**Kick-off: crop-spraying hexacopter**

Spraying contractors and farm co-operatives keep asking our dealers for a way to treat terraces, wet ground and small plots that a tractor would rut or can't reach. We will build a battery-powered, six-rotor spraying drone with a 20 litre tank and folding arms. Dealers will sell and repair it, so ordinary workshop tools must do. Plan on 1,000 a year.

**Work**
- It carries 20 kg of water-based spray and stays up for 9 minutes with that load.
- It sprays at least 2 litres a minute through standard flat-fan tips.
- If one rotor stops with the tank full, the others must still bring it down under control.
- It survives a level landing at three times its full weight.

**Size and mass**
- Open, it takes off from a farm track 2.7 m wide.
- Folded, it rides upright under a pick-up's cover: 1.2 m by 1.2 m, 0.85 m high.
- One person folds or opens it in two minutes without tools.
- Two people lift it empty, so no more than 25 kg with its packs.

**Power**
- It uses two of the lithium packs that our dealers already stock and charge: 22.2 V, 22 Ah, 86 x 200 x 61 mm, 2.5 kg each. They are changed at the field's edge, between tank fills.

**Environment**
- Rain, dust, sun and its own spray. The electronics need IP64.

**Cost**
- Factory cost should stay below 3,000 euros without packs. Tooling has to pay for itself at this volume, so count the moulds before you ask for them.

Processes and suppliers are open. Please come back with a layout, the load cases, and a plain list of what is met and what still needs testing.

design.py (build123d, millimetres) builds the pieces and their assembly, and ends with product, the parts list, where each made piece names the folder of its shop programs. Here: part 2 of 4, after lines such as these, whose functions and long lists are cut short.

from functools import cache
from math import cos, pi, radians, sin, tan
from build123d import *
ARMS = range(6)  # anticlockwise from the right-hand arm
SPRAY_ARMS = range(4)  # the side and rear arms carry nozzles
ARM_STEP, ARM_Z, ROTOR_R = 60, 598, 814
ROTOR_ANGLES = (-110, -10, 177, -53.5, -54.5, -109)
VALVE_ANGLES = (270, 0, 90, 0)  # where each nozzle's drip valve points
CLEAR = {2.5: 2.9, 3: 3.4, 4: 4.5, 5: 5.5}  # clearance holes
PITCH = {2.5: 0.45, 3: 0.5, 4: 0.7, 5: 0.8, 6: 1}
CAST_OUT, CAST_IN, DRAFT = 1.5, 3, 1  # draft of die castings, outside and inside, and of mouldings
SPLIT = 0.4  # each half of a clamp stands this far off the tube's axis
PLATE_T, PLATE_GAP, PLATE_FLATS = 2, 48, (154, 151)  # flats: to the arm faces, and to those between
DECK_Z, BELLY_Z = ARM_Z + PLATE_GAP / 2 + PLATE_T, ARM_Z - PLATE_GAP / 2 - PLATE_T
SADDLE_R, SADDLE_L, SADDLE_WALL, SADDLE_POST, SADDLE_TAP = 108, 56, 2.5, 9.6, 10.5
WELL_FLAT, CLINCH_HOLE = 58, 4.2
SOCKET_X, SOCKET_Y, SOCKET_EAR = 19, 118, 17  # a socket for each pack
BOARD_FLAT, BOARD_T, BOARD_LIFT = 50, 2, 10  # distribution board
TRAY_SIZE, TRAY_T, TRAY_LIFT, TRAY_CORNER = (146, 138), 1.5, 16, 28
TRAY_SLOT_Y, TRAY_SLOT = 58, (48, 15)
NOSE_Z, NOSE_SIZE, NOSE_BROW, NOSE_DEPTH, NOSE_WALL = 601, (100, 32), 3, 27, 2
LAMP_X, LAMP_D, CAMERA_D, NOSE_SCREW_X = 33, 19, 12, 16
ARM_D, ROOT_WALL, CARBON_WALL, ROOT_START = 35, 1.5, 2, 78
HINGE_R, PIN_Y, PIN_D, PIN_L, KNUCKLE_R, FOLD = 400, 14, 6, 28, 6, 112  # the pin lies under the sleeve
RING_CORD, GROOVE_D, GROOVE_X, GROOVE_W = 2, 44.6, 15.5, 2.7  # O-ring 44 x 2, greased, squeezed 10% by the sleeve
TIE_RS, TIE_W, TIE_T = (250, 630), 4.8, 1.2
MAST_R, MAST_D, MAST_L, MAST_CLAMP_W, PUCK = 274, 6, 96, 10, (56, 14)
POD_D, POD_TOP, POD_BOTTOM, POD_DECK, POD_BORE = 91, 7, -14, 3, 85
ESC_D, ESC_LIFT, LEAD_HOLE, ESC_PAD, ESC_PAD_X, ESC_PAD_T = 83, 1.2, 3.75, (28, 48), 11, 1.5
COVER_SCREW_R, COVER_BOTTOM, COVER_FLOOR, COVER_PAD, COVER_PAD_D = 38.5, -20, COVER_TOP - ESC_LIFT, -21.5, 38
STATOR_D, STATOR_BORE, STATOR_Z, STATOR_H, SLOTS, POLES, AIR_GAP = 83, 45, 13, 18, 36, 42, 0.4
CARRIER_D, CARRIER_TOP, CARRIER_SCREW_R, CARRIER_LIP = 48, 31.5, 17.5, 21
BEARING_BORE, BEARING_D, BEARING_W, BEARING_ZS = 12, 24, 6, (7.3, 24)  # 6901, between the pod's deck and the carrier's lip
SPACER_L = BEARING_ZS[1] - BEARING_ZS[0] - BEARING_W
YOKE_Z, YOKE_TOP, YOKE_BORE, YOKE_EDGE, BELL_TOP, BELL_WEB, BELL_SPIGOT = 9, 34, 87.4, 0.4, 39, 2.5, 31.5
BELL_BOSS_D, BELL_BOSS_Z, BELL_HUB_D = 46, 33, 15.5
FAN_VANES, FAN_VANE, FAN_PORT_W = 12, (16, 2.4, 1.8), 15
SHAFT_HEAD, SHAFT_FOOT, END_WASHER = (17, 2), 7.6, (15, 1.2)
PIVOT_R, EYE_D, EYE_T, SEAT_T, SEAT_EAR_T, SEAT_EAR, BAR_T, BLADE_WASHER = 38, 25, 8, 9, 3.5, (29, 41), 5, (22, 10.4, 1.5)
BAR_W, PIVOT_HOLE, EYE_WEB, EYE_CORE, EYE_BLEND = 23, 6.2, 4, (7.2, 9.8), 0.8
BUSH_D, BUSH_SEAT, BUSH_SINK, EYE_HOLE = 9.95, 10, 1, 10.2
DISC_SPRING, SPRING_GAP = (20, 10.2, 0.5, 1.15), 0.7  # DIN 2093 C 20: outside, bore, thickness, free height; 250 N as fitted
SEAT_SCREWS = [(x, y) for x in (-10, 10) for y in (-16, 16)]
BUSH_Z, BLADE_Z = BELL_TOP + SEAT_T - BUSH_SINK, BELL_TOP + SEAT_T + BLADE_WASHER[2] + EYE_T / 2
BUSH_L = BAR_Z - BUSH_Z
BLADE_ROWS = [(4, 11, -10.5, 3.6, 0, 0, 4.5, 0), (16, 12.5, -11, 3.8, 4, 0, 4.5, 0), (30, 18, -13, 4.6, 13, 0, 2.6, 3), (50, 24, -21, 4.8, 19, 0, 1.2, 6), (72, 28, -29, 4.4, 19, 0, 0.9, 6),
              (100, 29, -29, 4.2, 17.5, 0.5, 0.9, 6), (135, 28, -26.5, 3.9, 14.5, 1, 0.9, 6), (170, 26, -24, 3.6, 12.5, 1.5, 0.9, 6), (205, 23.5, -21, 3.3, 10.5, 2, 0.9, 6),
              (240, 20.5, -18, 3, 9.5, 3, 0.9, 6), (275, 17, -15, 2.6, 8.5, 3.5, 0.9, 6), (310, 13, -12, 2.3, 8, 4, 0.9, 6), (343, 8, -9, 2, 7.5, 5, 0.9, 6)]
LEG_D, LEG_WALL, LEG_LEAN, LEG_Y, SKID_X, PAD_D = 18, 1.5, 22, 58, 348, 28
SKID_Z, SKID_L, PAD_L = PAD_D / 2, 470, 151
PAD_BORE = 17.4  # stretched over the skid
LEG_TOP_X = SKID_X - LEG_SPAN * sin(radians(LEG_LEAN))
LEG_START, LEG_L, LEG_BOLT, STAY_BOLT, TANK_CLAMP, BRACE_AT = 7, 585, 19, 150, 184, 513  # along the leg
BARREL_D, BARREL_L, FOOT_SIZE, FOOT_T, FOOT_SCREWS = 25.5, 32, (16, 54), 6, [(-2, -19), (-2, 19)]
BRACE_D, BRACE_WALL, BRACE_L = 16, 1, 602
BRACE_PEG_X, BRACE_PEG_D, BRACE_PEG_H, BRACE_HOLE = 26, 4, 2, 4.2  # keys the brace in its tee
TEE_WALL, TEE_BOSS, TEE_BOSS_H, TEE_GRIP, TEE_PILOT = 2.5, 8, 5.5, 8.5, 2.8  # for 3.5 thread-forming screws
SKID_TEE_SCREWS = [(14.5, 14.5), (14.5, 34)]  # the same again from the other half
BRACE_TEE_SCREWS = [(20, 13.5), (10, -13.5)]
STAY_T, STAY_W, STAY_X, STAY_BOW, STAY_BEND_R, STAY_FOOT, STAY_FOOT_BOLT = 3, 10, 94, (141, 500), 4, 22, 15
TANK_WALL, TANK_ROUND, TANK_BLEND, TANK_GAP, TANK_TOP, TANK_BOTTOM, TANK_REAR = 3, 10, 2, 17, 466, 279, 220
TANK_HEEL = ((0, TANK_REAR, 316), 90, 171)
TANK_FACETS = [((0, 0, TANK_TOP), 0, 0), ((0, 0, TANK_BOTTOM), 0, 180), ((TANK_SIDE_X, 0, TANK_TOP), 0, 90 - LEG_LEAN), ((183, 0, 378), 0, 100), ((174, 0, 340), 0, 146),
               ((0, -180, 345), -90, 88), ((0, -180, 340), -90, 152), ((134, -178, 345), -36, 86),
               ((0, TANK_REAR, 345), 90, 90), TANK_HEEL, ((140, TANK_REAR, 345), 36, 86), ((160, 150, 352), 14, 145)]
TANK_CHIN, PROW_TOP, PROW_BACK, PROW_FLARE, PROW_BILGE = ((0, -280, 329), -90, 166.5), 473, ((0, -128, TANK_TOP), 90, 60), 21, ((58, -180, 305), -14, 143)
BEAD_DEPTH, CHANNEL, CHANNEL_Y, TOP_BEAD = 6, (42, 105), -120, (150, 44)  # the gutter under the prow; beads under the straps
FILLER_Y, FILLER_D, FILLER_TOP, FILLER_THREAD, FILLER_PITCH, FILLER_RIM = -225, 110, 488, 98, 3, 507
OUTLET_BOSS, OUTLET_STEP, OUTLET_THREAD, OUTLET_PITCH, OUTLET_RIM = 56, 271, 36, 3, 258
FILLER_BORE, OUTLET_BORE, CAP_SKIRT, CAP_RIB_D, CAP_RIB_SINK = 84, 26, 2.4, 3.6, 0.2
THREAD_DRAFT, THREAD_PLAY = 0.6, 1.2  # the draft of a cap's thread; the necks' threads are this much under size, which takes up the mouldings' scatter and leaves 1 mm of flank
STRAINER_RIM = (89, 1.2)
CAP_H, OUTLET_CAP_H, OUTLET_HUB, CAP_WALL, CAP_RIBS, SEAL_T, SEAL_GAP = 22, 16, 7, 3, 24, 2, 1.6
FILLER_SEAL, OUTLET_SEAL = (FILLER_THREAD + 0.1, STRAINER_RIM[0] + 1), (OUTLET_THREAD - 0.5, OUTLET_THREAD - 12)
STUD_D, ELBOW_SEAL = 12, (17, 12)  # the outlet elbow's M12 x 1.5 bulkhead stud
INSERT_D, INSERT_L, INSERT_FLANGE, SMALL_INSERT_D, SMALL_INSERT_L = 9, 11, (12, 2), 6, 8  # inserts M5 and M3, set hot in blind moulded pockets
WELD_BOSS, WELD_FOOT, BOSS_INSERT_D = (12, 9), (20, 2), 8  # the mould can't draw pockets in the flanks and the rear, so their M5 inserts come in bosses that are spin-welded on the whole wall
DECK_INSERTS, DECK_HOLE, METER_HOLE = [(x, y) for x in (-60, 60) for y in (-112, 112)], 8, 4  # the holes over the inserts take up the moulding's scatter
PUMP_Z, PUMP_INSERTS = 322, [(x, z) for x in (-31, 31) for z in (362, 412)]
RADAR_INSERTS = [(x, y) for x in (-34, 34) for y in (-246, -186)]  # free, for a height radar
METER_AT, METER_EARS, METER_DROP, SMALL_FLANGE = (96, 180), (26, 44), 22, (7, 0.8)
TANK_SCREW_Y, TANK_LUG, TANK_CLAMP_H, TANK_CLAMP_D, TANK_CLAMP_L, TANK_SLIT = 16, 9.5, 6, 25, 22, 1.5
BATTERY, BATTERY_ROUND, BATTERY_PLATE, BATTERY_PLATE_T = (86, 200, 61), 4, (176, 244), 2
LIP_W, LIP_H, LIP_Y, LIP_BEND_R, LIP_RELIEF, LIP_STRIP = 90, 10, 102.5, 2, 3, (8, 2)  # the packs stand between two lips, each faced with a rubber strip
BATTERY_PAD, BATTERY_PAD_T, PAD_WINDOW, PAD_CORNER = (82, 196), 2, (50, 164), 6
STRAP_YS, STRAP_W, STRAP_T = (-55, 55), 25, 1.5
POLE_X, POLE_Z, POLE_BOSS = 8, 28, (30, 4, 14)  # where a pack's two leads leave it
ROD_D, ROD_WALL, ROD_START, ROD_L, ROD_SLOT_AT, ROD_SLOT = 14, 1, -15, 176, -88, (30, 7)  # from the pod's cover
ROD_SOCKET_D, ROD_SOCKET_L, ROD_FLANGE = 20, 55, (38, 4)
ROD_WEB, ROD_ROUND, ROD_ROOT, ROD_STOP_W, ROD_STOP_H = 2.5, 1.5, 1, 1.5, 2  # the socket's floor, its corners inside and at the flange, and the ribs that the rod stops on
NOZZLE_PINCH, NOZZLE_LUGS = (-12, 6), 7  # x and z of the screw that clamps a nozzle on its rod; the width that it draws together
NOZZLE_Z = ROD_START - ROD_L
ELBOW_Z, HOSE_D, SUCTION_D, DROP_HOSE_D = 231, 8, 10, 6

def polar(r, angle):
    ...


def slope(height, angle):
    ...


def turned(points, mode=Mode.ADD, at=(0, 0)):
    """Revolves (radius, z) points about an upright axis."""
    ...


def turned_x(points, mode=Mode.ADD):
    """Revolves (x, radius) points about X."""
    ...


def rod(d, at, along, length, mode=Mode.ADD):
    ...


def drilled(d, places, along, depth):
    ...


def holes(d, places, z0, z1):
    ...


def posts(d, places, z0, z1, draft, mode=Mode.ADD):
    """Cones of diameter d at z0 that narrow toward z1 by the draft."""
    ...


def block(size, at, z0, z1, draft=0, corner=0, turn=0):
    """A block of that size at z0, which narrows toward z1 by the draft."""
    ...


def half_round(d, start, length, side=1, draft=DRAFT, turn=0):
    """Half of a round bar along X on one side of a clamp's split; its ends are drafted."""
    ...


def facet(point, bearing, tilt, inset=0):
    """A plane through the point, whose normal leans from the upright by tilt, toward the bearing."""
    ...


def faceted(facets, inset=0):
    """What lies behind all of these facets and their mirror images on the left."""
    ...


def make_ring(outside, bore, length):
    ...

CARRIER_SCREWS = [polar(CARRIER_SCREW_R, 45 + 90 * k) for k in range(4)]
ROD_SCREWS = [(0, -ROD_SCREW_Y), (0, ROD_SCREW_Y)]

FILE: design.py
def make_thermal_pad():
    """Lies under the bridge, and closes the holes of the rod's screws"""
    with BuildPart() as part:
        with BuildSketch():
            RectangleRounded(*ESC_PAD, 6)
        extrude(amount=ESC_PAD_T)
    return part.part


# ================================================================ motors inside
BEARING_TOP = BEARING_ZS[1] + BEARING_W
CARRIER_OUTSIDE = [(CARRIER_D / 2, POD_TOP), (CARRIER_D / 2, STATOR_Z), (STATOR_BORE / 2 - 0.02, STATOR_Z), (STATOR_BORE / 2 - 0.02, CARRIER_TOP - 0.5), (STATOR_BORE / 2 - 0.52, CARRIER_TOP)]
CARRIER_INSIDE = [(BEARING_D / 2 + 0.5, POD_TOP), (BEARING_D / 2, POD_TOP + 0.5), (BEARING_D / 2, BEARING_TOP), (CARRIER_LIP / 2, BEARING_TOP), (CARRIER_LIP / 2, CARRIER_TOP)]
CARRIER_TAP = 10
SPIGOT_R, BELL_BORE = YOKE_BORE / 2 - 0.03, BEARING_BORE - 0.02  # the yoke is bonded, the shaft pressed
BELL_RIM = [(POD_D / 2 - 1.5, BELL_TOP), (POD_D / 2, BELL_TOP - 1.5), (POD_D / 2, YOKE_TOP + 0.5), (POD_D / 2 - 0.5, YOKE_TOP), (SPIGOT_R, YOKE_TOP), (SPIGOT_R, BELL_SPIGOT + 0.4), (SPIGOT_R - 0.4, BELL_SPIGOT)]
BELL_UNDER = [(STATOR_D / 2 + 0.3, BELL_SPIGOT), (STATOR_D / 2 + 0.05, BELL_TOP - BELL_WEB - 1), (STATOR_D / 2 - 1, BELL_TOP - BELL_WEB), (BELL_BOSS_D / 2 + 8, BELL_TOP - BELL_WEB), (BELL_BOSS_D / 2, BELL_BOSS_Z), (BELL_HUB_D / 2 + 1, BELL_BOSS_Z), (BELL_HUB_D / 2 + 0.15, BELL_BOSS_Z - 0.8), (BELL_HUB_D / 2, BEARING_TOP)]
BELL_STOCK, BELL_ROOF = 0.5, BELL_TOP - BELL_WEB
SHAFT_OUTSIDE = [(BEARING_BORE / 2 - 0.5, SHAFT_FOOT), (BEARING_BORE / 2, SHAFT_FOOT + 0.5), (BEARING_BORE / 2, BELL_TOP), (SHAFT_HEAD[0] / 2, BELL_TOP), (SHAFT_HEAD[0] / 2, BELL_TOP + SHAFT_HEAD[1] - 0.5), (SHAFT_HEAD[0] / 2 - 0.5, BELL_TOP + SHAFT_HEAD[1])]
SHAFT_TAP, SHAFT_DRILL = 12, 15
INNER_SPACER, OUTER_SPACER = (15, 12.2), (23.8, 21)


def make_stator_carrier():
    with BuildPart() as part:
        turned(CARRIER_OUTSIDE + CARRIER_INSIDE[::-1])
        holes(4 - PITCH[4], CARRIER_SCREWS, POD_TOP, POD_TOP + CARRIER_TAP + 2.5)
        holes(4, CARRIER_SCREWS, POD_TOP, POD_TOP + CARRIER_TAP)
    return part.part


def make_bell_cap(machined=True):
    """A radial fan: its vanes draw air in under the yoke and up between the coils, and throw it out of the ports in its rim."""
    s = BELL_STOCK
    with BuildPart() as part:
        if machined:
            turned([(BELL_BORE / 2, BELL_TOP - 0.5), (BELL_BORE / 2 + 0.5, BELL_TOP), *BELL_RIM, *BELL_UNDER, (BELL_BORE / 2, BEARING_TOP)])
            holes(3, SEAT_SCREWS, BELL_TOP, BELL_BOSS_Z)
        else:
            turned([(BELL_BORE / 2 - s - 0.5, BELL_TOP + s), (POD_D / 2 + s - 0.1, BELL_TOP + s), (POD_D / 2 + s, BELL_ROOF), (POD_D / 2 + s - 0.1, YOKE_TOP - s), (SPIGOT_R + s, YOKE_TOP - s), (SPIGOT_R + s - 0.1, BELL_SPIGOT),
                    *BELL_UNDER, (BELL_HUB_D / 2 - 0.03, BEARING_TOP - s), (BELL_BORE / 2 - s, BEARING_TOP - s)])
        for k in range(FAN_VANES):
            vane, port = 360 / FAN_VANES * k, 360 / FAN_VANES * (k + 0.5)
            add(block((14, FAN_PORT_W + 1), polar(POD_D / 2 - 3, port), BELL_SPIGOT - 1, BELL_ROOF, 5, turn=port), mode=Mode.SUBTRACT)
            add(block(FAN_VANE[:2], polar(STATOR_D / 2 - 7, vane), BELL_ROOF, BELL_ROOF - FAN_VANE[2], 5, turn=vane))
    return part.part


def make_yoke():
    """The steel ring that carries the magnets and their flux."""
    with BuildPart() as part:
        turned([(YOKE_BORE / 2, YOKE_Z), (POD_D / 2 - YOKE_EDGE, YOKE_Z), (POD_D / 2, YOKE_Z + YOKE_EDGE), (POD_D / 2, YOKE_TOP - YOKE_EDGE), (POD_D / 2 - YOKE_EDGE, YOKE_TOP), (YOKE_BORE / 2, YOKE_TOP)])
    return part.part


def make_motor_shaft():
    with BuildPart() as part:
        turned([(0, SHAFT_FOOT), *SHAFT_OUTSIDE, (0, BELL_TOP + SHAFT_HEAD[1])])
        holes(5 - PITCH[5], [(0, 0)], SHAFT_FOOT, SHAFT_FOOT + SHAFT_DRILL)
        holes(5, [(0, 0)], SHAFT_FOOT, SHAFT_FOOT + SHAFT_TAP)
    return part.part


def make_inner_spacer():
    return make_ring(*INNER_SPACER, SPACER_L)


def make_outer_spacer():
    return make_ring(*OUTER_SPACER, SPACER_L)


@cache
def make_stator_core():
    with BuildPart() as part:
        with BuildSketch(Plane.XY.offset(STATOR_Z)):
            Circle(STATOR_BORE / 2 + 4.5)
            with PolarLocations(STATOR_D / 2 - 7, SLOTS):
                Rectangle(16, 3)
            Circle(STATOR_D / 2, mode=Mode.INTERSECT)
            Circle(STATOR_BORE / 2, mode=Mode.SUBTRACT)
        extrude(amount=STATOR_H)
    return part.part


def make_stator_winding():
    inner, outer, low, high = STATOR_BORE / 2 + 5, STATOR_D / 2 - 1.5, STATOR_Z - 3, STATOR_Z + STATOR_H + 2.5
    with BuildPart() as part:
        turned([(inner, low + 1), (inner + 1, low), (outer - 1, low), (outer, low + 1), (outer, high - 1), (outer - 1, high), (inner + 1, high), (inner, high - 1)])
        add(make_stator_core(), mode=Mode.SUBTRACT)
        with BuildSketch(Plane.XY.offset(low)):  # air passes between the coils
            with PolarLocations(outer - 4, SLOTS, 180 / SLOTS):
                Rectangle(10, 1)
        extrude(amount=high - low, mode=Mode.SUBTRACT)
    return part.part


def make_magnet_ring():
    with BuildPart() as part:
        with BuildSketch(Plane.XY.offset(STATOR_Z)):
            Circle(YOKE_BORE / 2 - 0.05)
            Circle(STATOR_D / 2 + AIR_GAP, mode=Mode.SUBTRACT)
            with PolarLocations(STATOR_D / 2 + AIR_GAP, POLES):
                Rectangle(1.6, 1, mode=Mode.SUBTRACT)
        extrude(amount=STATOR_H)
    return part.part


# ================================================================ propellers
PIVOTS = [(PIVOT_R, 0), (-PIVOT_R, 0)]
SEAT_BORE, SEAT_FILLET = SHAFT_HEAD[0] + 0.1, 3.5


def seat_outline():
    with BuildSketch() as sketch:
        SlotCenterToCenter(2 * PIVOT_R, EYE_D)
        RectangleRounded(*SEAT_EAR, 4.4)
        fillet([v for v in sketch.vertices() if abs(v.X) < PIVOT_R - 1 and abs(v.Y) < EYE_D / 2 + 0.1], SEAT_FILLET)
    return sketch.sketch


def make_propeller_seat():
    with BuildPart() as part:
        extrude(seat_outline(), SEAT_EAR_T)
        with BuildSketch():
            SlotCenterToCenter(2 * PIVOT_R, EYE_D)
        extrude(amount=SEAT_T)
        holes(SEAT_BORE, [(0, 0)], 0, SEAT_T)
        holes(6, PIVOTS, 0, SEAT_T)
        holes(BUSH_SEAT, PIVOTS, SEAT_T - BUSH_SINK, SEAT_T)
        holes(CLEAR[3], SEAT_SCREWS, 0, SEAT_T)
    return part.part


def make_propeller_bar():
    with BuildPart() as part:
        with BuildSketch():
            SlotCenterToCenter(2 * PIVOT_R, BAR_W)
        extrude(amount=BAR_T)
        holes(PIVOT_HOLE, PIVOTS, 0, BAR_T)
    return part.part


def make_pivot_bush():
    """The bolt clamps it between seat and bar with 7 kN, so that it takes the blade's pull and the bolt no bending; a disc spring sets the blade's friction"""
    return make_ring(BUSH_D, PIVOT_HOLE, BUSH_L)


def mean_line(row, t):
    """The middle of a blade's section, at the share t of its chord from the leading edge, which is raised."""
    span, lead, trail, _, pitch, rise, _, camber = row
    y = lead - t * (lead - trail)
    return Vector(span, y, rise + slope(y, pitch) + 4 * camber / 100 * (lead - trail) * t * (1 - t))


def aerofoil(row):
    thick, edge, stations = row[3], row[6], (1, 0.8, 0.6, 0.42, 0.26, 0.13, 0.05, 0.012)

    def skin(t, side):
        half = thick * (1.485 * t**0.5 - 0.63 * t - 1.758 * t**2 + 1.422 * t**3 - 0.519 * t**4) + t * edge / 2
        return mean_line(row, t) + Vector(0, 0, side * half)

    points = [*(skin(t, 1) for t in stations), mean_line(row, 0), *(skin(t, -1) for t in stations[::-1])]
    return Face(Wire([Edge.make_spline(points, parameters=list(range(len(points)))), Edge.make_line(points[-1], points[0])]))


@cache
def make_blade_ccw():
    """Its neck is nearly as wide as its eye and blends into it, and bears 20 MPa in hover and 37 at full throttle; the two of a rotor are paired by weight to 0.1 g."""
    inner, outer = EYE_CORE
    with BuildPart() as part:
        loft([aerofoil(row) for row in BLADE_ROWS])
        turned([(0, -EYE_T / 2), (EYE_D / 2 - 1, -EYE_T / 2), (EYE_D / 2, -1), (EYE_D / 2, 1), (EYE_D / 2 - 1, EYE_T / 2), (0, EYE_T / 2)])
        fillet(part.edges().filter_by(GeomType.BSPLINE).filter_by(lambda e: e.center().X < EYE_D / 2), EYE_BLEND)
        for side in (-1, 1):  # the eye is cored from both sides
            turned([(inner, side * EYE_T / 2), (inner + 0.3, side * EYE_WEB / 2), (outer - 0.3, side * EYE_WEB / 2), (outer, side * EYE_T / 2)], Mode.SUBTRACT)
        holes(EYE_HOLE, [(0, 0)], -EYE_T, EYE_T)
    return part.part


def make_blade_cw():
    with BuildPart() as part:
        add(make_blade_ccw())
        mirror(about=Plane.XZ, mode=Mode.REPLACE)
    return part.part


# ================================================================ landing gear
LEG_WAY = Vector(sin(radians(LEG_LEAN)), 0, -cos(radians(LEG_LEAN)))  # down a right-hand leg
LEG_BOLT_SEAT = BARREL_D / 2 + 0.5 - (LEG_BOLT + 3) / (BARREL_L + 6)  # on the socket's tapered barrel


def leg_point(along):
    return Vector(LEG_TOP_X, 0, BELLY_Z) + LEG_WAY * along


def make_leg_socket(machined=True):
    """Hangs from z = 0 and is drawn from its die along the leg."""
    shift, x = slope(FOOT_T, LEG_LEAN), FOOT_SCREWS[0][0]
    with BuildPart() as part:
        for z, off, less in ((0, 0, 0), (-FOOT_T, shift, 0.6)):
            with BuildSketch(Plane((x + off, 0, z))):
                RectangleRounded(FOOT_SIZE[0] - less, FOOT_SIZE[1] - less, 6)
        loft(ruled=True)
        add(Solid.make_cone(BARREL_D / 2 + 0.5, BARREL_D / 2 - 0.5, BARREL_L + 6, Plane(LEG_WAY * -6, z_dir=LEG_WAY, x_dir=(0, 1, 0))))
        split(bisect_by=Plane.XY, keep=Keep.BOTTOM)
        add(Solid.make_cone(LEG_D / 2 - 2.6, LEG_D / 2 - 0.4, BARREL_L + 6, Plane(LEG_WAY * -6, z_dir=LEG_WAY)), mode=Mode.SUBTRACT)  # cored through
        if machined:
            rod(LEG_D + 0.1, LEG_WAY * LEG_START, LEG_WAY, BARREL_L, Mode.SUBTRACT)
            add(Solid.make_cone(LEG_D / 2 + 0.05, LEG_D / 2 - 2.95, 1.8, Plane(LEG_WAY * LEG_START, z_dir=-LEG_WAY)), mode=Mode.SUBTRACT)
            holes(4, FOOT_SCREWS, 0, -FOOT_T)
            drilled(CLEAR[4], [LEG_WAY * LEG_BOLT - Vector(0, BARREL_D)], (0, 1, 0), 2 * BARREL_D)
    return part.part


def make_leg():
    with BuildPart() as part:
        add(make_ring(LEG_D, LEG_D - 2 * LEG_WALL, LEG_L))
        drilled(CLEAR[4], [(0, -LEG_D, at - LEG_START) for at in (LEG_BOLT, STAY_BOLT)], (0, 1, 0), 2 * LEG_D)
    return part.part


BRACE_HOLES = [BRACE_L / 2 + side * (leg_point(BRACE_AT).X - BRACE_PEG_X) for side in (-1, 1)]


def make_brace():
    with BuildPart() as part:
        add(make_ring(BRACE_D, BRACE_D - 2 * BRACE_WALL, BRACE_L))
        drilled(BRACE_HOLE, [(-BRACE_D, 0, z) for z in BRACE_HOLES], (1, 0, 0), 2 * BRACE_D)
    return part.part


def make_skid():
    return make_ring(LEG_D, LEG_D - 2 * LEG_WALL, SKID_L)


def make_skid_pad():
    return make_ring(PAD_D, PAD_BORE, PAD_L)


STAY_EYE = (leg_point(STAY_BOLT).X, leg_point(STAY_BOLT).Z)
STAY_NECK = BELLY_Z - STAY_T - STAY_BEND_R  # where the foot's bend ends
STAY_FOOT_W = 14


def stay_outline():
    """The curved blade of a stay, in x and z."""
    with BuildLine() as spine:
        ThreePointArc((STAY_X + 1, STAY_NECK - 4), STAY_BOW, STAY_EYE)
    with BuildSketch() as sketch:
        SlotArc(spine.wire(), STAY_W - 1)
        with Locations(STAY_EYE):
            Circle(6.5)
        with Locations((STAY_X, STAY_NECK)):
            Rectangle(STAY_FOOT_W, 10, align=(Align.CENTER, Align.MAX))
        Polygon((0, STAY_NECK), (SKID_X, STAY_NECK), (SKID_X, ARM_Z), (0, ARM_Z), align=None, mode=Mode.SUBTRACT)
    return sketch.sketch


def make_stay(side):
    """Ties a leg to the bottom plate; it lies on y = 0 and its foot points to that side."""
    outer = STAY_BEND_R + STAY_T
    with BuildPart() as part:
        extrude(Plane.XZ * stay_outline(), STAY_T, dir=(0, side, 0))
        with BuildSketch(Plane.YZ.offset(STAY_X)):
            with Locations((side * outer, STAY_NECK)):
                Circle(outer)
                Circle(STAY_BEND_R, mode=Mode.SUBTRACT)
            with Locations((side * outer / 2, STAY_NECK + outer / 2)):
                Rectangle(outer, outer, mode=Mode.INTERSECT)
            with Locations((side * (outer + STAY_FOOT) / 2, BELLY_Z - STAY_T / 2)):
                Rectangle(STAY_FOOT - outer, STAY_T)
        extrude(amount=STAY_FOOT_W / 2, both=True)
        holes(CLEAR[4], [(STAY_X, side * STAY_FOOT_BOLT)], BELLY_Z, BELLY_Z - STAY_T)
        drilled(CLEAR[4], [(STAY_EYE[0], -STAY_T, STAY_EYE[1])], (0, 1, 0), 2 * STAY_T)
    return part.part


def tee_half(tubes, heads, pilots, pegs=()):
    """Half of a split tee; tubes are (diameter, start, length, direction), and screws pass at heads and bite at pilots."""
    with BuildPart() as part:
        for d, start, length, turn in tubes:
            add(half_round(d + 2 * TEE_WALL, start, length, turn=turn))
        for places, height in ((heads, TEE_BOSS_H), (pilots, TEE_GRIP)):
            for x, y in places:
                posts(TEE_BOSS, [(x, y)], SPLIT, height, DRAFT)
                add(block((abs(x), TEE_BOSS - 1), (x / 2, y), SPLIT, SPLIT + TEE_WALL + 1, DRAFT))  # a web to the tube
        for d, start, length, turn in tubes:
            rod(d, (*polar(start - (start < 0), turn), 0), (*polar(1, turn), 0), length + 2, Mode.SUBTRACT)
        for place in pegs:
            posts(BRACE_PEG_D, [place], BRACE_D / 2 + 0.5, BRACE_D / 2 - BRACE_PEG_H, DRAFT)
        for places, d, height in ((heads, 4, TEE_BOSS_H), (pilots, TEE_PILOT + 0.1, TEE_GRIP)):
            for place in places:
                posts(d, [place], SPLIT, height, 0.6, Mode.SUBTRACT)
    return part.part


SKID_TEE_FORM = ([(LEG_D, -20, 40, 0), (LEG_D, 0, 41, 90)], SKID_TEE_SCREWS, [(-x, y) for x, y in SKID_TEE_SCREWS])


def brace_tee_form(side):
    """The brace lies along X; half A takes the screws' heads and half B their threads."""
    screws = [(x, side * y) for x, y in BRACE_TEE_SCREWS]
    return [(LEG_D, -21, 44, side * (90 - LEG_LEAN)), (BRACE_D, 0, 34, 0)], *((screws, []) if side > 0 else ([], screws)), [(BRACE_PEG_X, 0)]


def make_skid_tee():
    return tee_half(*SKID_TEE_FORM)


def make_brace_tee(side):
    return tee_half(*brace_tee_form(side))


TANK_SCREWS = [(0, -TANK_SCREW_Y), (0, TANK_SCREW_Y)]
TANK_CLAMP_FOOT = WELD_BOSS[1] - TANK_GAP


def tank_clamp_section():
    """A collar on two lugs, which stand on the inserts of the tank's bosses."""
    with BuildSketch() as sketch:
        Circle(TANK_CLAMP_D / 2)
        with Locations((0, TANK_CLAMP_H / 2 - 2)):
            Rectangle(2 * TANK_SCREW_Y, TANK_CLAMP_H + 4)
        with Locations(*[(y, (TANK_CLAMP_H + TANK_CLAMP_FOOT) / 2) for _, y in TANK_SCREWS]):
            RectangleRounded(TANK_LUG, TANK_CLAMP_H - TANK_CLAMP_FOOT, 0.5)
        Circle(LEG_D / 2 + 0.02, mode=Mode.SUBTRACT)
    return sketch.sketch


def make_tank_clamp():
    with BuildPart() as part:
        with BuildSketch(Plane.YZ):
            add(tank_clamp_section())
        extrude(amount=TANK_CLAMP_L / 2, both=True)
        add(block((2 * TANK_CLAMP_L, 2 * TANK_SCREW_Y), (0, TANK_SCREW_Y), 0, TANK_SLIT), mode=Mode.SUBTRACT)
        holes(CLEAR[5], TANK_SCREWS, TANK_CLAMP_FOOT, TANK_CLAMP_H)
    return part.part


# ================================================================ tank
def tank_bosses():
    """A plane on the tank's skin for each welded boss, with Z pointing out."""
    flank = facet(*TANK_FACETS[2])
    foot = leg_point(TANK_CLAMP) - flank.z_dir * TANK_GAP
    return [*[Plane((sx * foot.X, sy * LEG_Y + y, foot.Z), z_dir=(sx * flank.z_dir.X, 0, flank.z_dir.Z)) for sx in (1, -1) for sy in (-1, 1) for _, y in TANK_SCREWS],
            *[Plane((x, TANK_REAR, z), z_dir=(0, 1, 0)) for x, z in PUMP_INSERTS]]


def tank_inserts():
    return [Plane((x, y, TANK_TOP)) for x, y in DECK_INSERTS]


def under_tank(face, x, y):
    """The plane of one of the tank's lower facets, at a place in plan."""
    skin = facet(*face)
    return Plane((x, y, skin.origin.Z - (y - skin.origin.Y) * skin.z_dir.Y / skin.z_dir.Z), x_dir=(1, 0, 0), z_dir=skin.z_dir)


def small_inserts():
    return [*[under_tank(TANK_CHIN, *place) for place in RADAR_INSERTS], *[under_tank(TANK_HEEL, METER_AT[0] - x, METER_AT[1]) for x in METER_EARS]]


def bead(plane, size, grow):
    """A shallow hollow that stiffens a flat of the tank; the plane's Z points out."""
    with BuildPart() as part:
        for z, more in ((-BEAD_DEPTH - grow, 0.6 * grow - 6), (12, 8 + 1.3 * grow)):
            with BuildSketch(plane.offset(z)):
                RectangleRounded(size[0] + 2 * more, size[1] + 2 * more, 12 + more)
        loft(ruled=True)
        fillet(part.faces().sort_by(Axis(plane.origin, plane.z_dir))[0].edges(), TANK_BLEND + grow)
    return part.part


def insert_pocket(d, length, grow):
    """The room of an insert under the tank's skin; the wall closes round it."""
    r, low = d / 2 + grow, -length - grow
    with BuildPart() as part:
        turned([(0, 0), (r + 0.4 * grow, 0), (r + 0.4 * grow, -grow), (r, -1.4 * grow), (r, low + 0.7 * grow), (r - 0.7 * grow, low), (0, low)] if grow else [(0, 0), (r, 0), (r, low), (0, low)])
    return part.part


def tank_body(inset=0):
    """The tank's skin, or with an inset its room."""
    with BuildPart() as hull:
        add(faceted(TANK_FACETS, inset))
        fillet(hull.edges(), TANK_ROUND - inset)
    wide, boss = FILLER_D / 2 - inset, OUTLET_BOSS / 2 - inset
    with BuildPart() as prow:
        with BuildSketch(Plane((0, FILLER_Y, TANK_BOTTOM + inset + 1))):
            x, y = polar(wide + 0.4, -PROW_FLARE)
            back = (x + slope(205 - inset, PROW_FLARE), y + 205 - inset)
            with BuildLine():
                ThreePointArc((-x, y), (0, -wide - 0.4), (x, y))
                Polyline((x, y), back, (-back[0], back[1]), (-x, y))
            make_face()
        extrude(amount=PROW_TOP - TANK_BOTTOM - 2 * inset - 1)
        add(faceted([TANK_CHIN, PROW_BACK, PROW_BILGE], inset), mode=Mode.INTERSECT)
        fillet(prow.edges().filter_by(lambda e: abs(e.center().Y - FILLER_Y - y) > 0.01), TANK_ROUND - 3 - inset)
    with BuildPart() as part:
        add([hull.part, prow.part])
        add([bead(under_tank(TANK_CHIN, 0, CHANNEL_Y), CHANNEL, inset), *[bead(Plane((0, y, TANK_TOP)), TOP_BEAD, inset) for y in STRAP_YS]], mode=Mode.SUBTRACT)
        neck, bevel = (FILLER_THREAD - THREAD_PLAY) / 2 - inset, 0.5 + 0.45 * inset  # both necks are moulded with their threads
        turned([(0, 440), (wide, 440), (wide, FILLER_TOP - 4 - inset * 0.4), (wide - 4 + inset * 0.6, FILLER_TOP - inset), (neck + bevel, FILLER_TOP - inset), (neck, FILLER_TOP - inset + bevel),
                (neck, FILLER_RIM - inset - 1), (neck - 1, FILLER_RIM - inset), (0, FILLER_RIM - inset)], at=(0, FILLER_Y))
        neck = (OUTLET_THREAD - THREAD_PLAY) / 2 - inset
        turned([(0, TANK_BOTTOM + 10), (boss + 2, TANK_BOTTOM + 10), (boss - 2, OUTLET_STEP + inset), (neck + bevel, OUTLET_STEP + inset), (neck, OUTLET_STEP + inset - bevel),
                (neck, OUTLET_RIM + inset + 1), (neck - 1, OUTLET_RIM + inset), (0, OUTLET_RIM + inset)])
        deck = part.edges().filter_by(lambda e: abs(e.center().Z - TANK_TOP + inset) < 0.02)
        fillet(deck.filter_by(lambda e: abs(e.center().X) < 100 and -167 < e.center().Y < -120), TANK_BLEND + inset)  # where the prow rises from the deck
        fillet(part.edges().filter_by(GeomType.CIRCLE).filter_by(lambda e: abs(e.center().Z - PROW_TOP + inset) + abs(e.radius - wide) < 0.02), TANK_BLEND + inset)
        fillet(part.edges().filter_by(GeomType.CIRCLE).filter_by(lambda e: abs(e.center().Z - TANK_BOTTOM - inset) + e.arc_center.X**2 + e.arc_center.Y**2 < 0.02), TANK_BLEND + inset)  # round the outlet
        for d, length, seats in ((INSERT_D, INSERT_L, tank_inserts()), (SMALL_INSERT_D, SMALL_INSERT_L, small_inserts())):
            pocket = insert_pocket(d, length, inset)
            add([seat.location * pocket for seat in seats], mode=Mode.SUBTRACT)
    return part.part


def make_tank():
    """One moulding, whose wall is opened only at the ends of its two necks."""
    with BuildPart() as part:
        add(tank_body())
        add(tank_body(TANK_WALL), mode=Mode.SUBTRACT)
        holes(FILLER_BORE, [(0, FILLER_Y)], FILLER_RIM, FILLER_RIM - TANK_WALL - 1)
        holes(OUTLET_BORE, [(0, 0)], OUTLET_RIM, OUTLET_RIM + TANK_WALL + 1)
    return part.part


def screw_cap(thread, height, ribs):
    """A ribbed cap whose roof lies on z = 0 and whose skirt hangs down; its thread is moulded, and ends short of the roof, where the seal lies."""
    r, bore = thread / 2 + CAP_SKIRT, thread / 2
    with BuildPart() as part:
        turned([(0, CAP_WALL), (r - 1.5, CAP_WALL), (r, CAP_WALL - 1.5), (r + slope(height, DRAFT), CAP_WALL - height), (bore + slope(height - CAP_WALL, THREAD_DRAFT), CAP_WALL - height), (bore, 0), (0, 0)])
        posts(CAP_RIB_D, [polar(r - CAP_RIB_SINK, 360 / ribs * k) for k in range(ribs)], CAP_WALL - height, CAP_WALL - 2, 2 * DRAFT)
    return part.part


def make_filler_cap():
    with BuildPart() as part:
        add(screw_cap(FILLER_THREAD, CAP_H, CAP_RIBS))
        holes(6, [(0, 0)], 0, CAP_WALL)  # for the breather
    return part.part


def make_outlet_cap():
    with BuildPart() as part:
        add(screw_cap(OUTLET_THREAD, OUTLET_CAP_H, 8))
        posts(18, [(0, 0)], CAP_WALL, OUTLET_HUB, DRAFT)
        posts(STUD_D + 0.5, [(0, 0)], 0, OUTLET_HUB, DRAFT, Mode.SUBTRACT)
    return part.part


def make_filler_seal():
    return make_ring(*FILLER_SEAL, SEAL_T)


def make_outlet_seal():
    return make_ring(*OUTLET_SEAL, SEAL_T)


def make_elbow_seal():
    return make_ring(*ELBOW_SEAL, SEAL_T)


LIP_ROOT = LIP_Y - LIP_BEND_R  # where a lip's bend begins


def battery_plate_outline(lip_end):
    """The plate in plan; the tab for each lip lies between two reliefs and ends at lip_end."""
    with BuildSketch() as sketch:
        RectangleRounded(*BATTERY_PLATE, 14)
        with GridLocations(BATTERY[0], 66, 2, 3):
            RectangleRounded(56, 40, 10, mode=Mode.SUBTRACT)
        with GridLocations(LIP_W + LIP_RELIEF, BATTERY_PLATE[1], 2, 2):
            SlotCenterToCenter(BATTERY_PLATE[1] - 2 * LIP_ROOT + 1, LIP_RELIEF, rotation=90, mode=Mode.SUBTRACT)
        with GridLocations(0, BATTERY_PLATE[1], 1, 2):
            Rectangle(LIP_W + LIP_RELIEF, BATTERY_PLATE[1] - 2 * lip_end, mode=Mode.SUBTRACT)
        with Locations(*DECK_INSERTS):
            Circle(DECK_HOLE / 2, mode=Mode.SUBTRACT)
    return sketch.sketch


def make_battery_plate():
    """Its two lips stop the packs fore and aft, and the straps hold them down and sideways"""
    outer, middle = LIP_BEND_R + BATTERY_PLATE_T, BATTERY_PLATE_T + LIP_BEND_R
    with BuildPart() as part:
        extrude(battery_plate_outline(LIP_ROOT), BATTERY_PLATE_T)
        with BuildSketch(Plane.YZ):
            with Locations((LIP_ROOT, middle)):
                Circle(outer)
                Circle(LIP_BEND_R, mode=Mode.SUBTRACT)
                Rectangle(outer, outer, align=(Align.MIN, Align.MAX), mode=Mode.INTERSECT)
            with Locations((LIP_Y, middle)):
                Rectangle(BATTERY_PLATE_T, LIP_H - LIP_BEND_R, align=(Align.MIN, Align.MIN))
            mirror(about=Plane.YZ)
        extrude(amount=LIP_W / 2, both=True)
    return part.part

def make_lip_strip():
    high, thick = LIP_STRIP
    with BuildPart() as part:
        Box(LIP_W, thick, high, align=(Align.CENTER, Align.MAX, Align.MAX))
    return part.part


def make_battery_pad():
    with BuildPart() as part:
        with BuildSketch():
            RectangleRounded(*BATTERY_PAD, PAD_CORNER)
            RectangleRounded(*PAD_WINDOW, PAD_CORNER, mode=Mode.SUBTRACT)
        extrude(amount=BATTERY_PAD_T)
    return part.part


# ================================================================ nozzle rods
def make_rod_socket():
    floor = ROD_START + ROD_STOP_H
    with BuildPart() as part:
        posts(ROD_FLANGE[0], [(0, 0)], 0, -ROD_FLANGE[1], 5)
        posts(ROD_SOCKET_D + 1, [(0, 0)], 0, -ROD_SOCKET_L, 0.6)
        fillet(part.edges(Select.NEW).filter_by(lambda e: abs(e.center().Z + ROD_FLANGE[1]) < 0.01), ROD_ROOT)
        for turn in (-45, 45):  # gussets
            for z, size in ((-ROD_FLANGE[1], (ROD_FLANGE[0] - 2, 2.2)), (-15, (ROD_SOCKET_D - 1, 1.8))):
                with BuildSketch(Plane.XY.offset(z)):
                    Rectangle(*size, rotation=turn)
            loft(ruled=True)
        posts(ROD_D + 0.8, [(0, 0)], -ROD_SOCKET_L, floor, 0.5, Mode.SUBTRACT)
        posts(ROD_D, [(0, 0)], 0, floor + ROD_WEB, DRAFT, Mode.SUBTRACT)
        fillet(part.edges().filter_by(GeomType.CIRCLE).filter_by(lambda e: e.radius < ROD_D / 2 + 0.5 and abs(e.center().Z - floor - ROD_WEB / 2) < ROD_WEB), ROD_ROUND)
        add([block((ROD_D + 2, ROD_STOP_W), (0, 0), floor, ROD_START, DRAFT, turn=turn) for turn in (-45, 45)])  # the rod's end stands on these, clear of the round
        holes(CLEAR[3], ROD_SCREWS, 0, -ROD_FLANGE[1])
    return part.part


def make_drop_rod():
    """Lies along X from its upper end; the hose enters by the slot."""
    with BuildPart() as part:
        with BuildSketch(Plane.YZ):
            Circle(ROD_D / 2)
            Circle(ROD_D / 2 - ROD_WALL, mode=Mode.SUBTRACT)
        extrude(amount=ROD_L)
        with BuildSketch():
            with Locations((ROD_START - ROD_SLOT_AT, 0)):
                SlotOverall(*ROD_SLOT)
        extrude(amount=ROD_D, mode=Mode.SUBTRACT)
    return part.part


# ================================================================ bought parts
def make_screw(d, length, button=False):
    """ISO 4762 cap screw or ISO 7380 button head."""
    head, key = {3: (5.7, 2), 4: (7.6, 2.5), 5: (9.5, 3)}[d] if button else {3: (5.5, 2.5), 4: (7, 3), 5: (8.5, 4), 6: (10, 5)}[d]
    high = 0.55 * d if button else d
    crown = [(head / 2, 0.15 * high), (0.45 * head, 0.4 * high), (0.38 * d, high)] if button else [(head / 2, 0.9 * high), (0.45 * head, high)]
    with BuildPart() as part:
        turned([(0, -length), (0.38 * d, -length), (d / 2, 0.12 * d - length), (d / 2, 0), (head / 2, 0), *crown, (0, high)])
        with BuildSketch(Plane.XY.offset(high)):
            RegularPolygon(key / 2, 6, major_radius=False)
        extrude(amount=-0.55 * high, mode=Mode.SUBTRACT)
    return part.part


def make_tapping_screw(d, length):
    head, high = 0.95 * d, 0.83 * d
    with BuildPart() as part:
        turned([(0, -length), (0.1 * d, -length), (d / 2, 0.8 * d - length), (d / 2, 0), (head, 0), (head, 0.58 * high), (0.65 * d, high), (0, high)])
    return part.part


def make_lock_nut(d):
    flats, body, high = {3: (5.5, 2.4, 4), 4: (7, 3.2, 5)}[d]
    with BuildPart() as part:
        with BuildSketch():
            RegularPolygon(flats / 2, 6, major_radius=False)
        extrude(amount=body)
        posts(0.94 * flats, [(0, 0)], body, high, 14)
        holes(d, [(0, 0)], 0, high)
    return part.part


def make_clinch_nut():
    with BuildPart() as part:
        turned([(1.5, -0.9), (CLINCH_HOLE / 2, -0.9), (CLINCH_HOLE / 2, 0), (3.15, 0), (3.15, 1.5), (1.5, 1.5)])
    return part.part


def make_pin():
    """A coiled spring pin, 6.4 across when free, as it sits squeezed in its holes; its coils are not drawn"""
    with BuildPart() as part:
        Cylinder(PIN_D / 2 + 0.015, PIN_L, align=(Align.CENTER, Align.CENTER, Align.MIN))
        chamfer(part.edges().filter_by(GeomType.CIRCLE), 0.5)
        holes(PIN_D - 2.4, [(0, 0)], 0, PIN_L)
    return part.part


def make_disc_spring():
    """At its free height, with its small end on z = 0."""
    outside, bore, thick, free = DISC_SPRING
    with BuildPart() as part:
        turned([(bore / 2, 0), (outside / 2, thick - free), (outside / 2, -free), (bore / 2, -thick)])
    return part.part


def make_thin_nut():
    with BuildPart() as part:
        with BuildSketch():
            RegularPolygon(9, 6, major_radius=False)
            Circle(STUD_D / 2, mode=Mode.SUBTRACT)
        extrude(amount=6)
    return part.part


def make_o_ring():
    """As it lies stretched in its groove."""
    with BuildPart() as part:
        Torus((GROOVE_D + RING_CORD) / 2, RING_CORD / 2)
    return part.part


def make_insert(d, body, length, flange):
    """A blind insert whose flange lies on the tank's skin; the knurl and barbs that key it in its pocket are not drawn"""
    r = body / 2 + 0.03
    with BuildPart() as part:
        turned([(0, -length), (r - 0.5, -length), (r, 0.5 - length), (r, 0), (flange[0] / 2, 0), (flange[0] / 2, flange[1]), (d / 2, flange[1]), (d / 2, 1 - length), (0, 1 - length)])
    return part.part


def make_boss_insert():
    """Its knurl and grooves are not drawn"""
    with BuildPart() as part:
        turned([(0, 1), (BOSS_INSERT_D / 2, 1), (BOSS_INSERT_D / 2, WELD_BOSS[1]), (2.5, WELD_BOSS[1]), (2.5, 1.8), (0, 1.8)])
    return part.part


def make_weld_boss():
    """Moulded round its insert, which stands a little proud, so that the screw clamps metal; the weld under its foot bears about 1.2 kN and 8 N m for good."""
    (d, high), (foot, thick) = WELD_BOSS, WELD_FOOT
    with BuildPart() as part:
        turned([(0, 0), (foot / 2, 0), (foot / 2, thick - 0.5), (d / 2 + 1, thick), (d / 2, thick + 1), (d / 2, high - 0.3), (BOSS_INSERT_D / 2, high - 0.3), (BOSS_INSERT_D / 2, 1), (0, 1)])
    return part.part


def make_grommet(hole, leads=(), panel=PLATE_T, lip=2):
    """Closed but for its leads, each (x, y, diameter), which it grips."""
    r = hole / 2
    with BuildPart() as part:
        turned([(0, -1.5), (r + 0.8, -1.5), (r + 0.8, 0), (r, 0), (r, panel), (r + lip, panel), (r + lip, panel + 1.5), (0, panel + 1.5)])
        for x, y, d in leads:
            holes(d, [(x, y)], -1.5, panel + 1.5)
    return part.part


def make_blanking_plug():
    r = CLEAR[4] / 2
    with BuildPart() as part:
        turned([(0, -0.8), (r + 0.5, -0.8), (r + 1, 0), (r, 0), (r, PLATE_T), (r + 0.5, PLATE_T), (r - 0.5, PLATE_T + 1.5), (0, PLATE_T + 1.5)])
    return part.part


def make_oval_grommet():
    with BuildPart() as part:
        for z0, z1, grow, mode in ((-1, 0, 0.8, Mode.ADD), (0, TRAY_T, 0, Mode.ADD), (TRAY_T, TRAY_T + 1, 1.5, Mode.ADD), (-1, TRAY_T + 1, -1.2, Mode.SUBTRACT)):
            with BuildSketch(Plane.XY.offset(z0)):
                SlotOverall(TRAY_SLOT[0] + 2 * grow, TRAY_SLOT[1] + 2 * grow)
            extrude(amount=z1 - z0, mode=mode)
    return part.part


def make_module(size, ports=()):
    """A cased unit with sockets (x, y, width, depth) sunk into its sides."""
    with BuildPart() as part:
        add(block(size[:2], (0, 0), 0, size[2], corner=3))
        chamfer(part.faces().sort_by(Axis.Z)[-1].edges(), 1)
        for x, y, w, d in ports:
            add(block((w, d), (x, y), 3, size[2] - 3), mode=Mode.SUBTRACT)
    return part.part


def make_receiver():
    """Its two antennas stand clear of the metal, in the top of the plastic canopy"""
    with BuildPart() as part:
        add(make_module(RECEIVER, [(0, -RECEIVER[1] / 2, 26, 6)]))
        posts(8, [(11, -16), (11, 16)], RECEIVER[2], RECEIVER[2] + 28, 2)
    return part.part


def keyed(size, z0, z1, less=0):
    """The outline of a plug: two corners are cut, so that it goes in one way only."""
    with BuildPart() as part:
        with BuildSketch(Plane.XY.offset(z0)) as sketch:
            Rectangle(size[0] - 2 * less, size[1] - 2 * less)
            chamfer(sketch.vertices().group_by(Axis.Y)[-1], size[0] / 4 - less / 2)
        extrude(amount=z1 - z0)
    return part.part


XT60, XT30 = (8.1, 15.5, 8), (5.2, 10.2, 6)


def make_xt_socket(size, pitch, hole):
    with BuildPart() as part:
        posts(hole - 0.25, [(0, -pitch / 2), (0, pitch / 2)], 0, -BOARD_T - 1, DRAFT)
        add(keyed(size, 0, size[2]))
        add(keyed(size, size[2], 1.75 * size[2], 0.8))
    return part.part


def make_xt_plug(size):
    with BuildPart() as part:
        add(keyed(size, size[2], 2.5 * size[2]))
        add(keyed(size, size[2], 1.75 * size[2], 0.82), mode=Mode.SUBTRACT)
    return part.part


MAIN_SOCKET, MAIN_PLUG_L, MAIN_NOSE, MAIN_DROP = (36, 26, 23), 20, (14, 30), 14  # the socket's body; the plug's grip and its keyed nose; the contacts' depth under the plate
MAIN_MOUTH = Plane((0, MAIN_SOCKET[1] / 2, -MAIN_DROP), x_dir=(0, 0, 1), z_dir=(0, 1, 0)).location


def make_main_socket():
    with BuildPart() as part:
        add(block(MAIN_SOCKET[:2], (0, 0), 0, -MAIN_SOCKET[2], corner=2))
        add(block((9, 2 * SOCKET_EAR + 9), (0, 0), 0, -3, corner=4))
        holes(CLEAR[3], [(0, -SOCKET_EAR), (0, SOCKET_EAR)], 0, -3)
        add(MAIN_MOUTH * keyed(MAIN_NOSE, 0, -14), mode=Mode.SUBTRACT)
    return part.part


def make_main_plug():
    with BuildPart() as part:
        add(block((MAIN_SOCKET[0], MAIN_PLUG_L), (0, (MAIN_SOCKET[1] + MAIN_PLUG_L) / 2), 7.5 - MAIN_DROP, -7.5 - MAIN_DROP, corner=2))
        add(MAIN_MOUTH * keyed(MAIN_NOSE, 0, -14, -0.02))
    return part.part


def make_battery():
    wide, deep, high = POLE_BOSS
    with BuildPart() as part:
        Box(*BATTERY, align=(Align.CENTER, Align.CENTER, Align.MIN))
        fillet(part.edges(), BATTERY_ROUND)
        add(block((wide, deep), (0, (BATTERY[1] + deep) / 2), POLE_Z - high / 2, POLE_Z + high / 2))
    return part.part


INLINE_L = 56


def make_inline_plug():
    """Both halves of the sealed plug in the pump's lead, screwed together."""
    with BuildPart() as part:
        turned([(0, 0), (3, 0), (4.5, 10), (4.5, 21), (5.5, 22), (5.5, 34), (4.5, 35), (4.5, INLINE_L - 10), (3, INLINE_L), (0, INLINE_L)])
    return part.part


def make_strap():
    wide, high = BATTERY_PLATE[0], BATTERY[2] + BATTERY_PAD_T + BATTERY_PLATE_T
    with BuildPart() as part:
        with BuildSketch(Plane.XZ):
            for grow, mode in ((STRAP_T, Mode.ADD), (0, Mode.SUBTRACT)):
                with BuildSketch(mode=mode) as loop:
                    with Locations((0, high / 2 - BATTERY_PLATE_T)):
                        Rectangle(wide + 2 * grow, high + 2 * grow)
                    fillet(loop.vertices().group_by(Axis.Y)[-1], BATTERY_ROUND + grow)
        extrude(amount=STRAP_W / 2, both=True)
    return part.part


def make_camera():
    face = NOSE_DEPTH - 1
    with BuildPart() as part:
        add(block((15, 15), (0, 0), face - NOSE_WALL - 10, face - NOSE_WALL, corner=1.5))
        turned([(0, face - NOSE_WALL), (CAMERA_D / 2, face - NOSE_WALL), (CAMERA_D / 2, face + 1.5), (4, face + 1.5), (3.5, face + 0.5), (0, face + 1.2)])
    return part.part


def make_lamp_lens():
    face = NOSE_DEPTH - 1
    with BuildPart() as part:
        turned([(0, 12), (4.5, 12), (6, 5), (6.6, 5), (LAMP_D / 2, 18), (LAMP_D / 2, face), (LAMP_D / 2 - 2, face + 0.7), (0, face + 1)])
    return part.part


def make_antenna():
    d, h = PUCK
    with BuildPart() as part:
        turned([(MAST_D / 2 + 0.05, -10), (6, -10), (7, 0), (d / 2 - 2, 0), (d / 2, 2), (d / 2, h - 6), (d / 2 - 6, h - 1), (0, h), (0, 0), (MAST_D / 2 + 0.05, 0)])
    return part.part


TIE_HOSE = ARM_D / 2 + HOSE_D / 2 + 0.3


def make_cable_tie():
    """Round the arm and the hose, which lies toward +Y."""
    with BuildPart() as part:
        with BuildSketch(Plane.YZ):
            for grow, mode in ((TIE_T, Mode.ADD), (0, Mode.SUBTRACT)):
                with BuildSketch(mode=mode):
                    Circle(ARM_D / 2 + grow)
                    with Locations((TIE_HOSE - 3, 0)):
                        SlotCenterToCenter(6, HOSE_D + 0.6 + 2 * grow)
            with Locations((-ARM_D / 2 - 2.5, 0)):
                Rectangle(4, 6)
        extrude(amount=TIE_W / 2, both=True)
    return part.part


def make_skid_plug():
    """Its ribs are drawn as a plain shank"""
    with BuildPart() as part:
        turned([(0, -12), (LEG_D / 2 - LEG_WALL - 0.5, -12), (LEG_D / 2 - LEG_WALL + 0.045, -11), (LEG_D / 2 - LEG_WALL + 0.045, 0), (PAD_D / 2, 0), (PAD_D / 2, 4), (PAD_D / 2 - 1.5, 5.5), (10, 5.5), (9, 3), (0, 3)])
    return part.part


def make_fitting(ports, hose, hub=0):
    """A push fitting; each port is (start, direction, length), and its last 12 mm grip the hose."""
    with BuildPart() as part:
        if hub:
            add(block((hose + 5.5, hub), (0, 0), -5, 5, corner=hose / 2 + 2))
        else:
            Sphere(hose / 2 + 2.8)
        for start, way, length in ports:
            rod(hose + 5, start, way, length - 3)
            rod(hose + 2, start, way, length - 1)
            rod(hose + 5, Vector(start) + Vector(way) * (length - 1.5), way, 1.5)
        for start, way, length in ports:
            rod(hose + 0.2, Vector(start) + Vector(way) * (length - 12), way, 12, Mode.SUBTRACT)
            rod(hose - 2.5, Vector(start) - Vector(way) * 2, way, length, Mode.SUBTRACT)
        if hub:
            rod(hose - 3, (0, -FORK_PITCH / 2, 0), (0, 1, 0), FORK_PITCH, Mode.SUBTRACT)
    return part.part


PORT, FORK_PITCH, REDUCER_L = 21, 14, 18
O = (0, 0, 0)


def make_elbow(hose):
    return make_fitting([(O, (1, 0, 0), PORT), (O, (0, 1, 0), PORT)], hose)


def make_y_piece():
    return make_fitting([((0, -FORK_PITCH / 2, 0), (0, 0, 1), PORT + 3), ((0, FORK_PITCH / 2, 0), (0, 0, 1), PORT + 3), (O, (0, 0, -1), PORT + 3)], HOSE_D, FORK_PITCH + HOSE_D + 5.5)


def make_reducer():
    with BuildPart() as part:
        turned_x([(-REDUCER_L, 4.1), (-REDUCER_L, 6.5), (-4, 6.5), (-2, 4.5), (2, 4.5), (4, 5.5), (REDUCER_L, 5.5), (REDUCER_L, 3.1), (6, 3.1), (6, 2), (-6, 2), (-6, 4.1)])
    return part.part


OUTLET_CAP_Z = OUTLET_RIM - SEAL_GAP
ELBOW_SHOULDER, STUD_L = OUTLET_CAP_Z - OUTLET_HUB - SEAL_GAP - ELBOW_Z, 16


def make_outlet_elbow():
    top, tip = ELBOW_SHOULDER, ELBOW_SHOULDER + STUD_L
    with BuildPart() as part:
        add(make_fitting([(O, (1, 0, 0), PORT)], SUCTION_D))
        turned([(0, 0), (7, 0), (7, top - 5), (STUD_D / 2, top - 5), (STUD_D / 2, tip), (0, tip)])
        with BuildSketch(Plane.XY.offset(top)):
            RegularPolygon(ELBOW_SEAL[0] / 2, 6, major_radius=False)
        extrude(amount=-5)
        holes(7, [(0, 0)], -2, tip)
        rod(7, O, (1, 0, 0), PORT, Mode.SUBTRACT)
    return part.part


METER_L = 29


def make_flow_meter():
    with BuildPart() as part:
        Cylinder(17, 22)
        posts(7, [polar(17, 45 + 90 * k) for k in range(4)], 2, 12, DRAFT)
        add(block((14, 30), (0, 0), 11, METER_DROP, corner=3))
        add(block((14, METER_EARS[1] + 6), (0, METER_EARS[1] / 2 + 3), METER_DROP - 2.5, METER_DROP, corner=4))
        holes(METER_HOLE, [(0, y) for y in METER_EARS], 12, METER_DROP)
        rod(SUCTION_D + 4.5, (-METER_L, 0, -3), (1, 0, 0), 2 * METER_L)
        rod(7, (-METER_L, 0, -3), (1, 0, 0), 2 * METER_L, Mode.SUBTRACT)
        for side in (-1, 1):
            rod(SUCTION_D + 0.2, (side * METER_L, 0, -3), (-side, 0, 0), 12, Mode.SUBTRACT)
    return part.part


PUMP_D, PUMP_TOP, PUMP_PORT = 52, 109, 38
PUMP_Y = TANK_REAR + WELD_BOSS[1] + 3 + PUMP_D / 2


def make_pump():
    """Drawn about its shaft, with the ports on z = 0 and the feet toward -Y"""
    back = -PUMP_D / 2 - 3
    with BuildPart() as part:
        add(block((46, 44), (0, 0), -12, 30, corner=8))
        turned([(0, 30), (PUMP_D / 2, 30), (PUMP_D / 2, PUMP_TOP - 3), (PUMP_D / 2 - 3, PUMP_TOP), (0, PUMP_TOP)])
        add(block((2 * PUMP_PORT, 4), (0, back + 2), PUMP_INSERTS[0][1] - PUMP_Z - 8, PUMP_INSERTS[1][1] - PUMP_Z + 8))
        rod(SUCTION_D + 4.5, (-PUMP_PORT, 0, 0), (1, 0, 0), 2 * PUMP_PORT)
        for side, hose in ((1, SUCTION_D), (-1, HOSE_D)):
            rod(hose + 0.2, (side * PUMP_PORT, 0, 0), (-side, 0, 0), 12, Mode.SUBTRACT)
        rod(6.5, (-PUMP_PORT, 0, 0), (1, 0, 0), 2 * PUMP_PORT, Mode.SUBTRACT)
        drilled(CLEAR[5], [(x, back, z - PUMP_Z) for x, z in PUMP_INSERTS], (0, 1, 0), 4)
        turned([(0, 14), (12, 14), (12, 27), (3.03, 27), (3.03, 45), (18.5, 45), (18.5, 85), (3.03, 85), (3.03, PUMP_TOP), (0, PUMP_TOP)], Mode.SUBTRACT)
    return part.part


def make_pump_rotor():
    with BuildPart() as part:
        turned([(0, 16), (3, 16), (3, 45.1), (18, 45.1), (18, 84.9), (3, 84.9), (3, PUMP_TOP), (0, PUMP_TOP)])
        rod(16, (1.5, 0, 17), (0, 0, 1), 7)  # the eccentric that works the diaphragm
    return part.part


def make_nozzle_body():
    """Hangs from the rod's end on z = 0 by a slit collar; the hose is pushed into the fitting on its top before that goes up the rod. The drip valve points along X."""
    x, z = NOZZLE_PINCH
    with BuildPart() as part:
        turned([(0, 0), (ROD_D / 2, 0), (ROD_D / 2, 12), (8.7, 12), (8.7, -5), (7, -8), (7, -14), (8.5, -16), (8.5, -48), (0, -48)])
        add(block((8, NOZZLE_LUGS), (x + 0.5, 0), 1.5, 11))
        add(block((10, 1.2), (x + 0.5, 0), 0, 12), mode=Mode.SUBTRACT)
        drilled(CLEAR[3], [(x, -NOZZLE_LUGS / 2, z)], (0, 1, 0), NOZZLE_LUGS)
        turned([(0, 0), (5.5, 0), (5.5, 13), (4.5, 13), (4.5, 14.5), (5.5, 14.5), (5.5, 16), (DROP_HOSE_D / 2 + 0.1, 16), (DROP_HOSE_D / 2 + 0.1, 3), (0, 3)])
        rod(16, (0, 0, -25), (1, 0, 0), 16)
        with BuildSketch(Plane((15, 0, -25), z_dir=(1, 0, 0))):
            Circle(12.5)
            with PolarLocations(12, 8):
                Circle(2)
        extrude(amount=15)
        rod(15, (30, 0, -25), (1, 0, 0), 4)
        holes(2.8, [(0, 0)], 3, -48)
    return part.part


def make_nozzle_cap():
    with BuildPart() as part:
        turned([(8.5, -39), (12.5, -39), (13, -52), (10.5, -59), (5, -59), (5, -51), (8.5, -51)])
        for side in (-1, 1):
            add(block((7, 4), (side * 14, 0), -43, -57, corner=1.5))
    return part.part


def make_nozzle_tip():
    with BuildPart() as part:
        turned([(1.4, -48), (7.5, -48), (7.5, -51), (5, -51), (5, -62), (3, -65), (0.6, -65), (1.4, -60)])
        add(block((12, 1.2), (0, 0), -63, -66), mode=Mode.SUBTRACT)
    return part.part


def make_breather():
    with BuildPart() as part:
        turned([(1, -1.5), (3.6, -1.5), (3.6, 0), (3, 0), (3, CAP_WALL), (6, CAP_WALL), (5, CAP_WALL + 1.5), (1, CAP_WALL + 1.5)])
    return part.part


def make_strainer():
    """A mesh basket whose rim lies on the filler neck, inside the cap's seal."""
    r, (rim, thick) = FILLER_BORE / 2 - 0.4, STRAINER_RIM
    with BuildPart() as part:
        turned([(0, -90), (r - 7, -90), (r, 0), (rim / 2, 0), (rim / 2, thick), (r - 1, thick), (r - 1, 0), (r - 8, -89), (0, -89)])
    return part.part


# ================================================================ where the pieces stand
UP, DOWN, FLIP = (0, 0, 1), (0, 0, -1), Rot(180, 0, 0)


def on(at, up, x=None):
    return Plane(at, x_dir=x, z_dir=up).location


def spot(place, *point):
    return tuple(round(v, 3) for v in (place * Pos(*point)).position)


def way(place, *direction):
    return tuple(round(v, 6) for v in (place * Pos(*direction)).position - place.position)


ARM = [Pos(0, 0, ARM_Z) * Rot(0, 0, ARM_STEP * k) for k in ARMS]
SADDLE = [arm * Pos(SADDLE_R, 0, 0) * Rot(turn, 0, 0) for arm in ARM for turn in (180, 0)]
HINGE = [arm * Pos(HINGE_R, 0, 0) for arm in ARM]
POD = [arm * Pos(ROTOR_R, 0, 0) for arm in ARM]
ROTOR = [POD[k] * Rot(0, 0, ROTOR_ANGLES[k] - ARM_STEP * k) for k in ARMS]
BLADE = [[rotor * Rot(0, 0, turn) * Pos(PIVOT_R, 0, BLADE_Z) for turn in (0, 180)] for rotor in ROTOR]
ROD = [POD[k] * Pos(0, 0, COVER_PAD) for k in SPRAY_ARMS]
NOZZLE = [ROD[k] * Pos(0, 0, NOZZLE_Z) * Rot(0, 0, VALVE_ANGLES[k] - ARM_STEP * k) for k in SPRAY_ARMS]
REDUCER = [place * Pos(-52, 0, -58) * Rot(0, 26, 0) for place in ROD]
HOSE_SIDE = [ARM[k] * Rot(turn, 0, 0) for k, turn in zip(SPRAY_ARMS, (-12, -90, -90, 170))]  # +Y is where the hose runs
SIDES = [Rot(0, 0, 0), Rot(0, 0, 180)]
LEGS = [(side * Pos(0, s * LEG_Y, 0), s) for side in SIDES for s in (-1, 1)]  # each leg, and its outer side
LEG_OUT = LEG_WAY.cross(Vector(0, 1, 0))
SKID = [side * Pos(SKID_X, 0, SKID_Z) for side in SIDES]
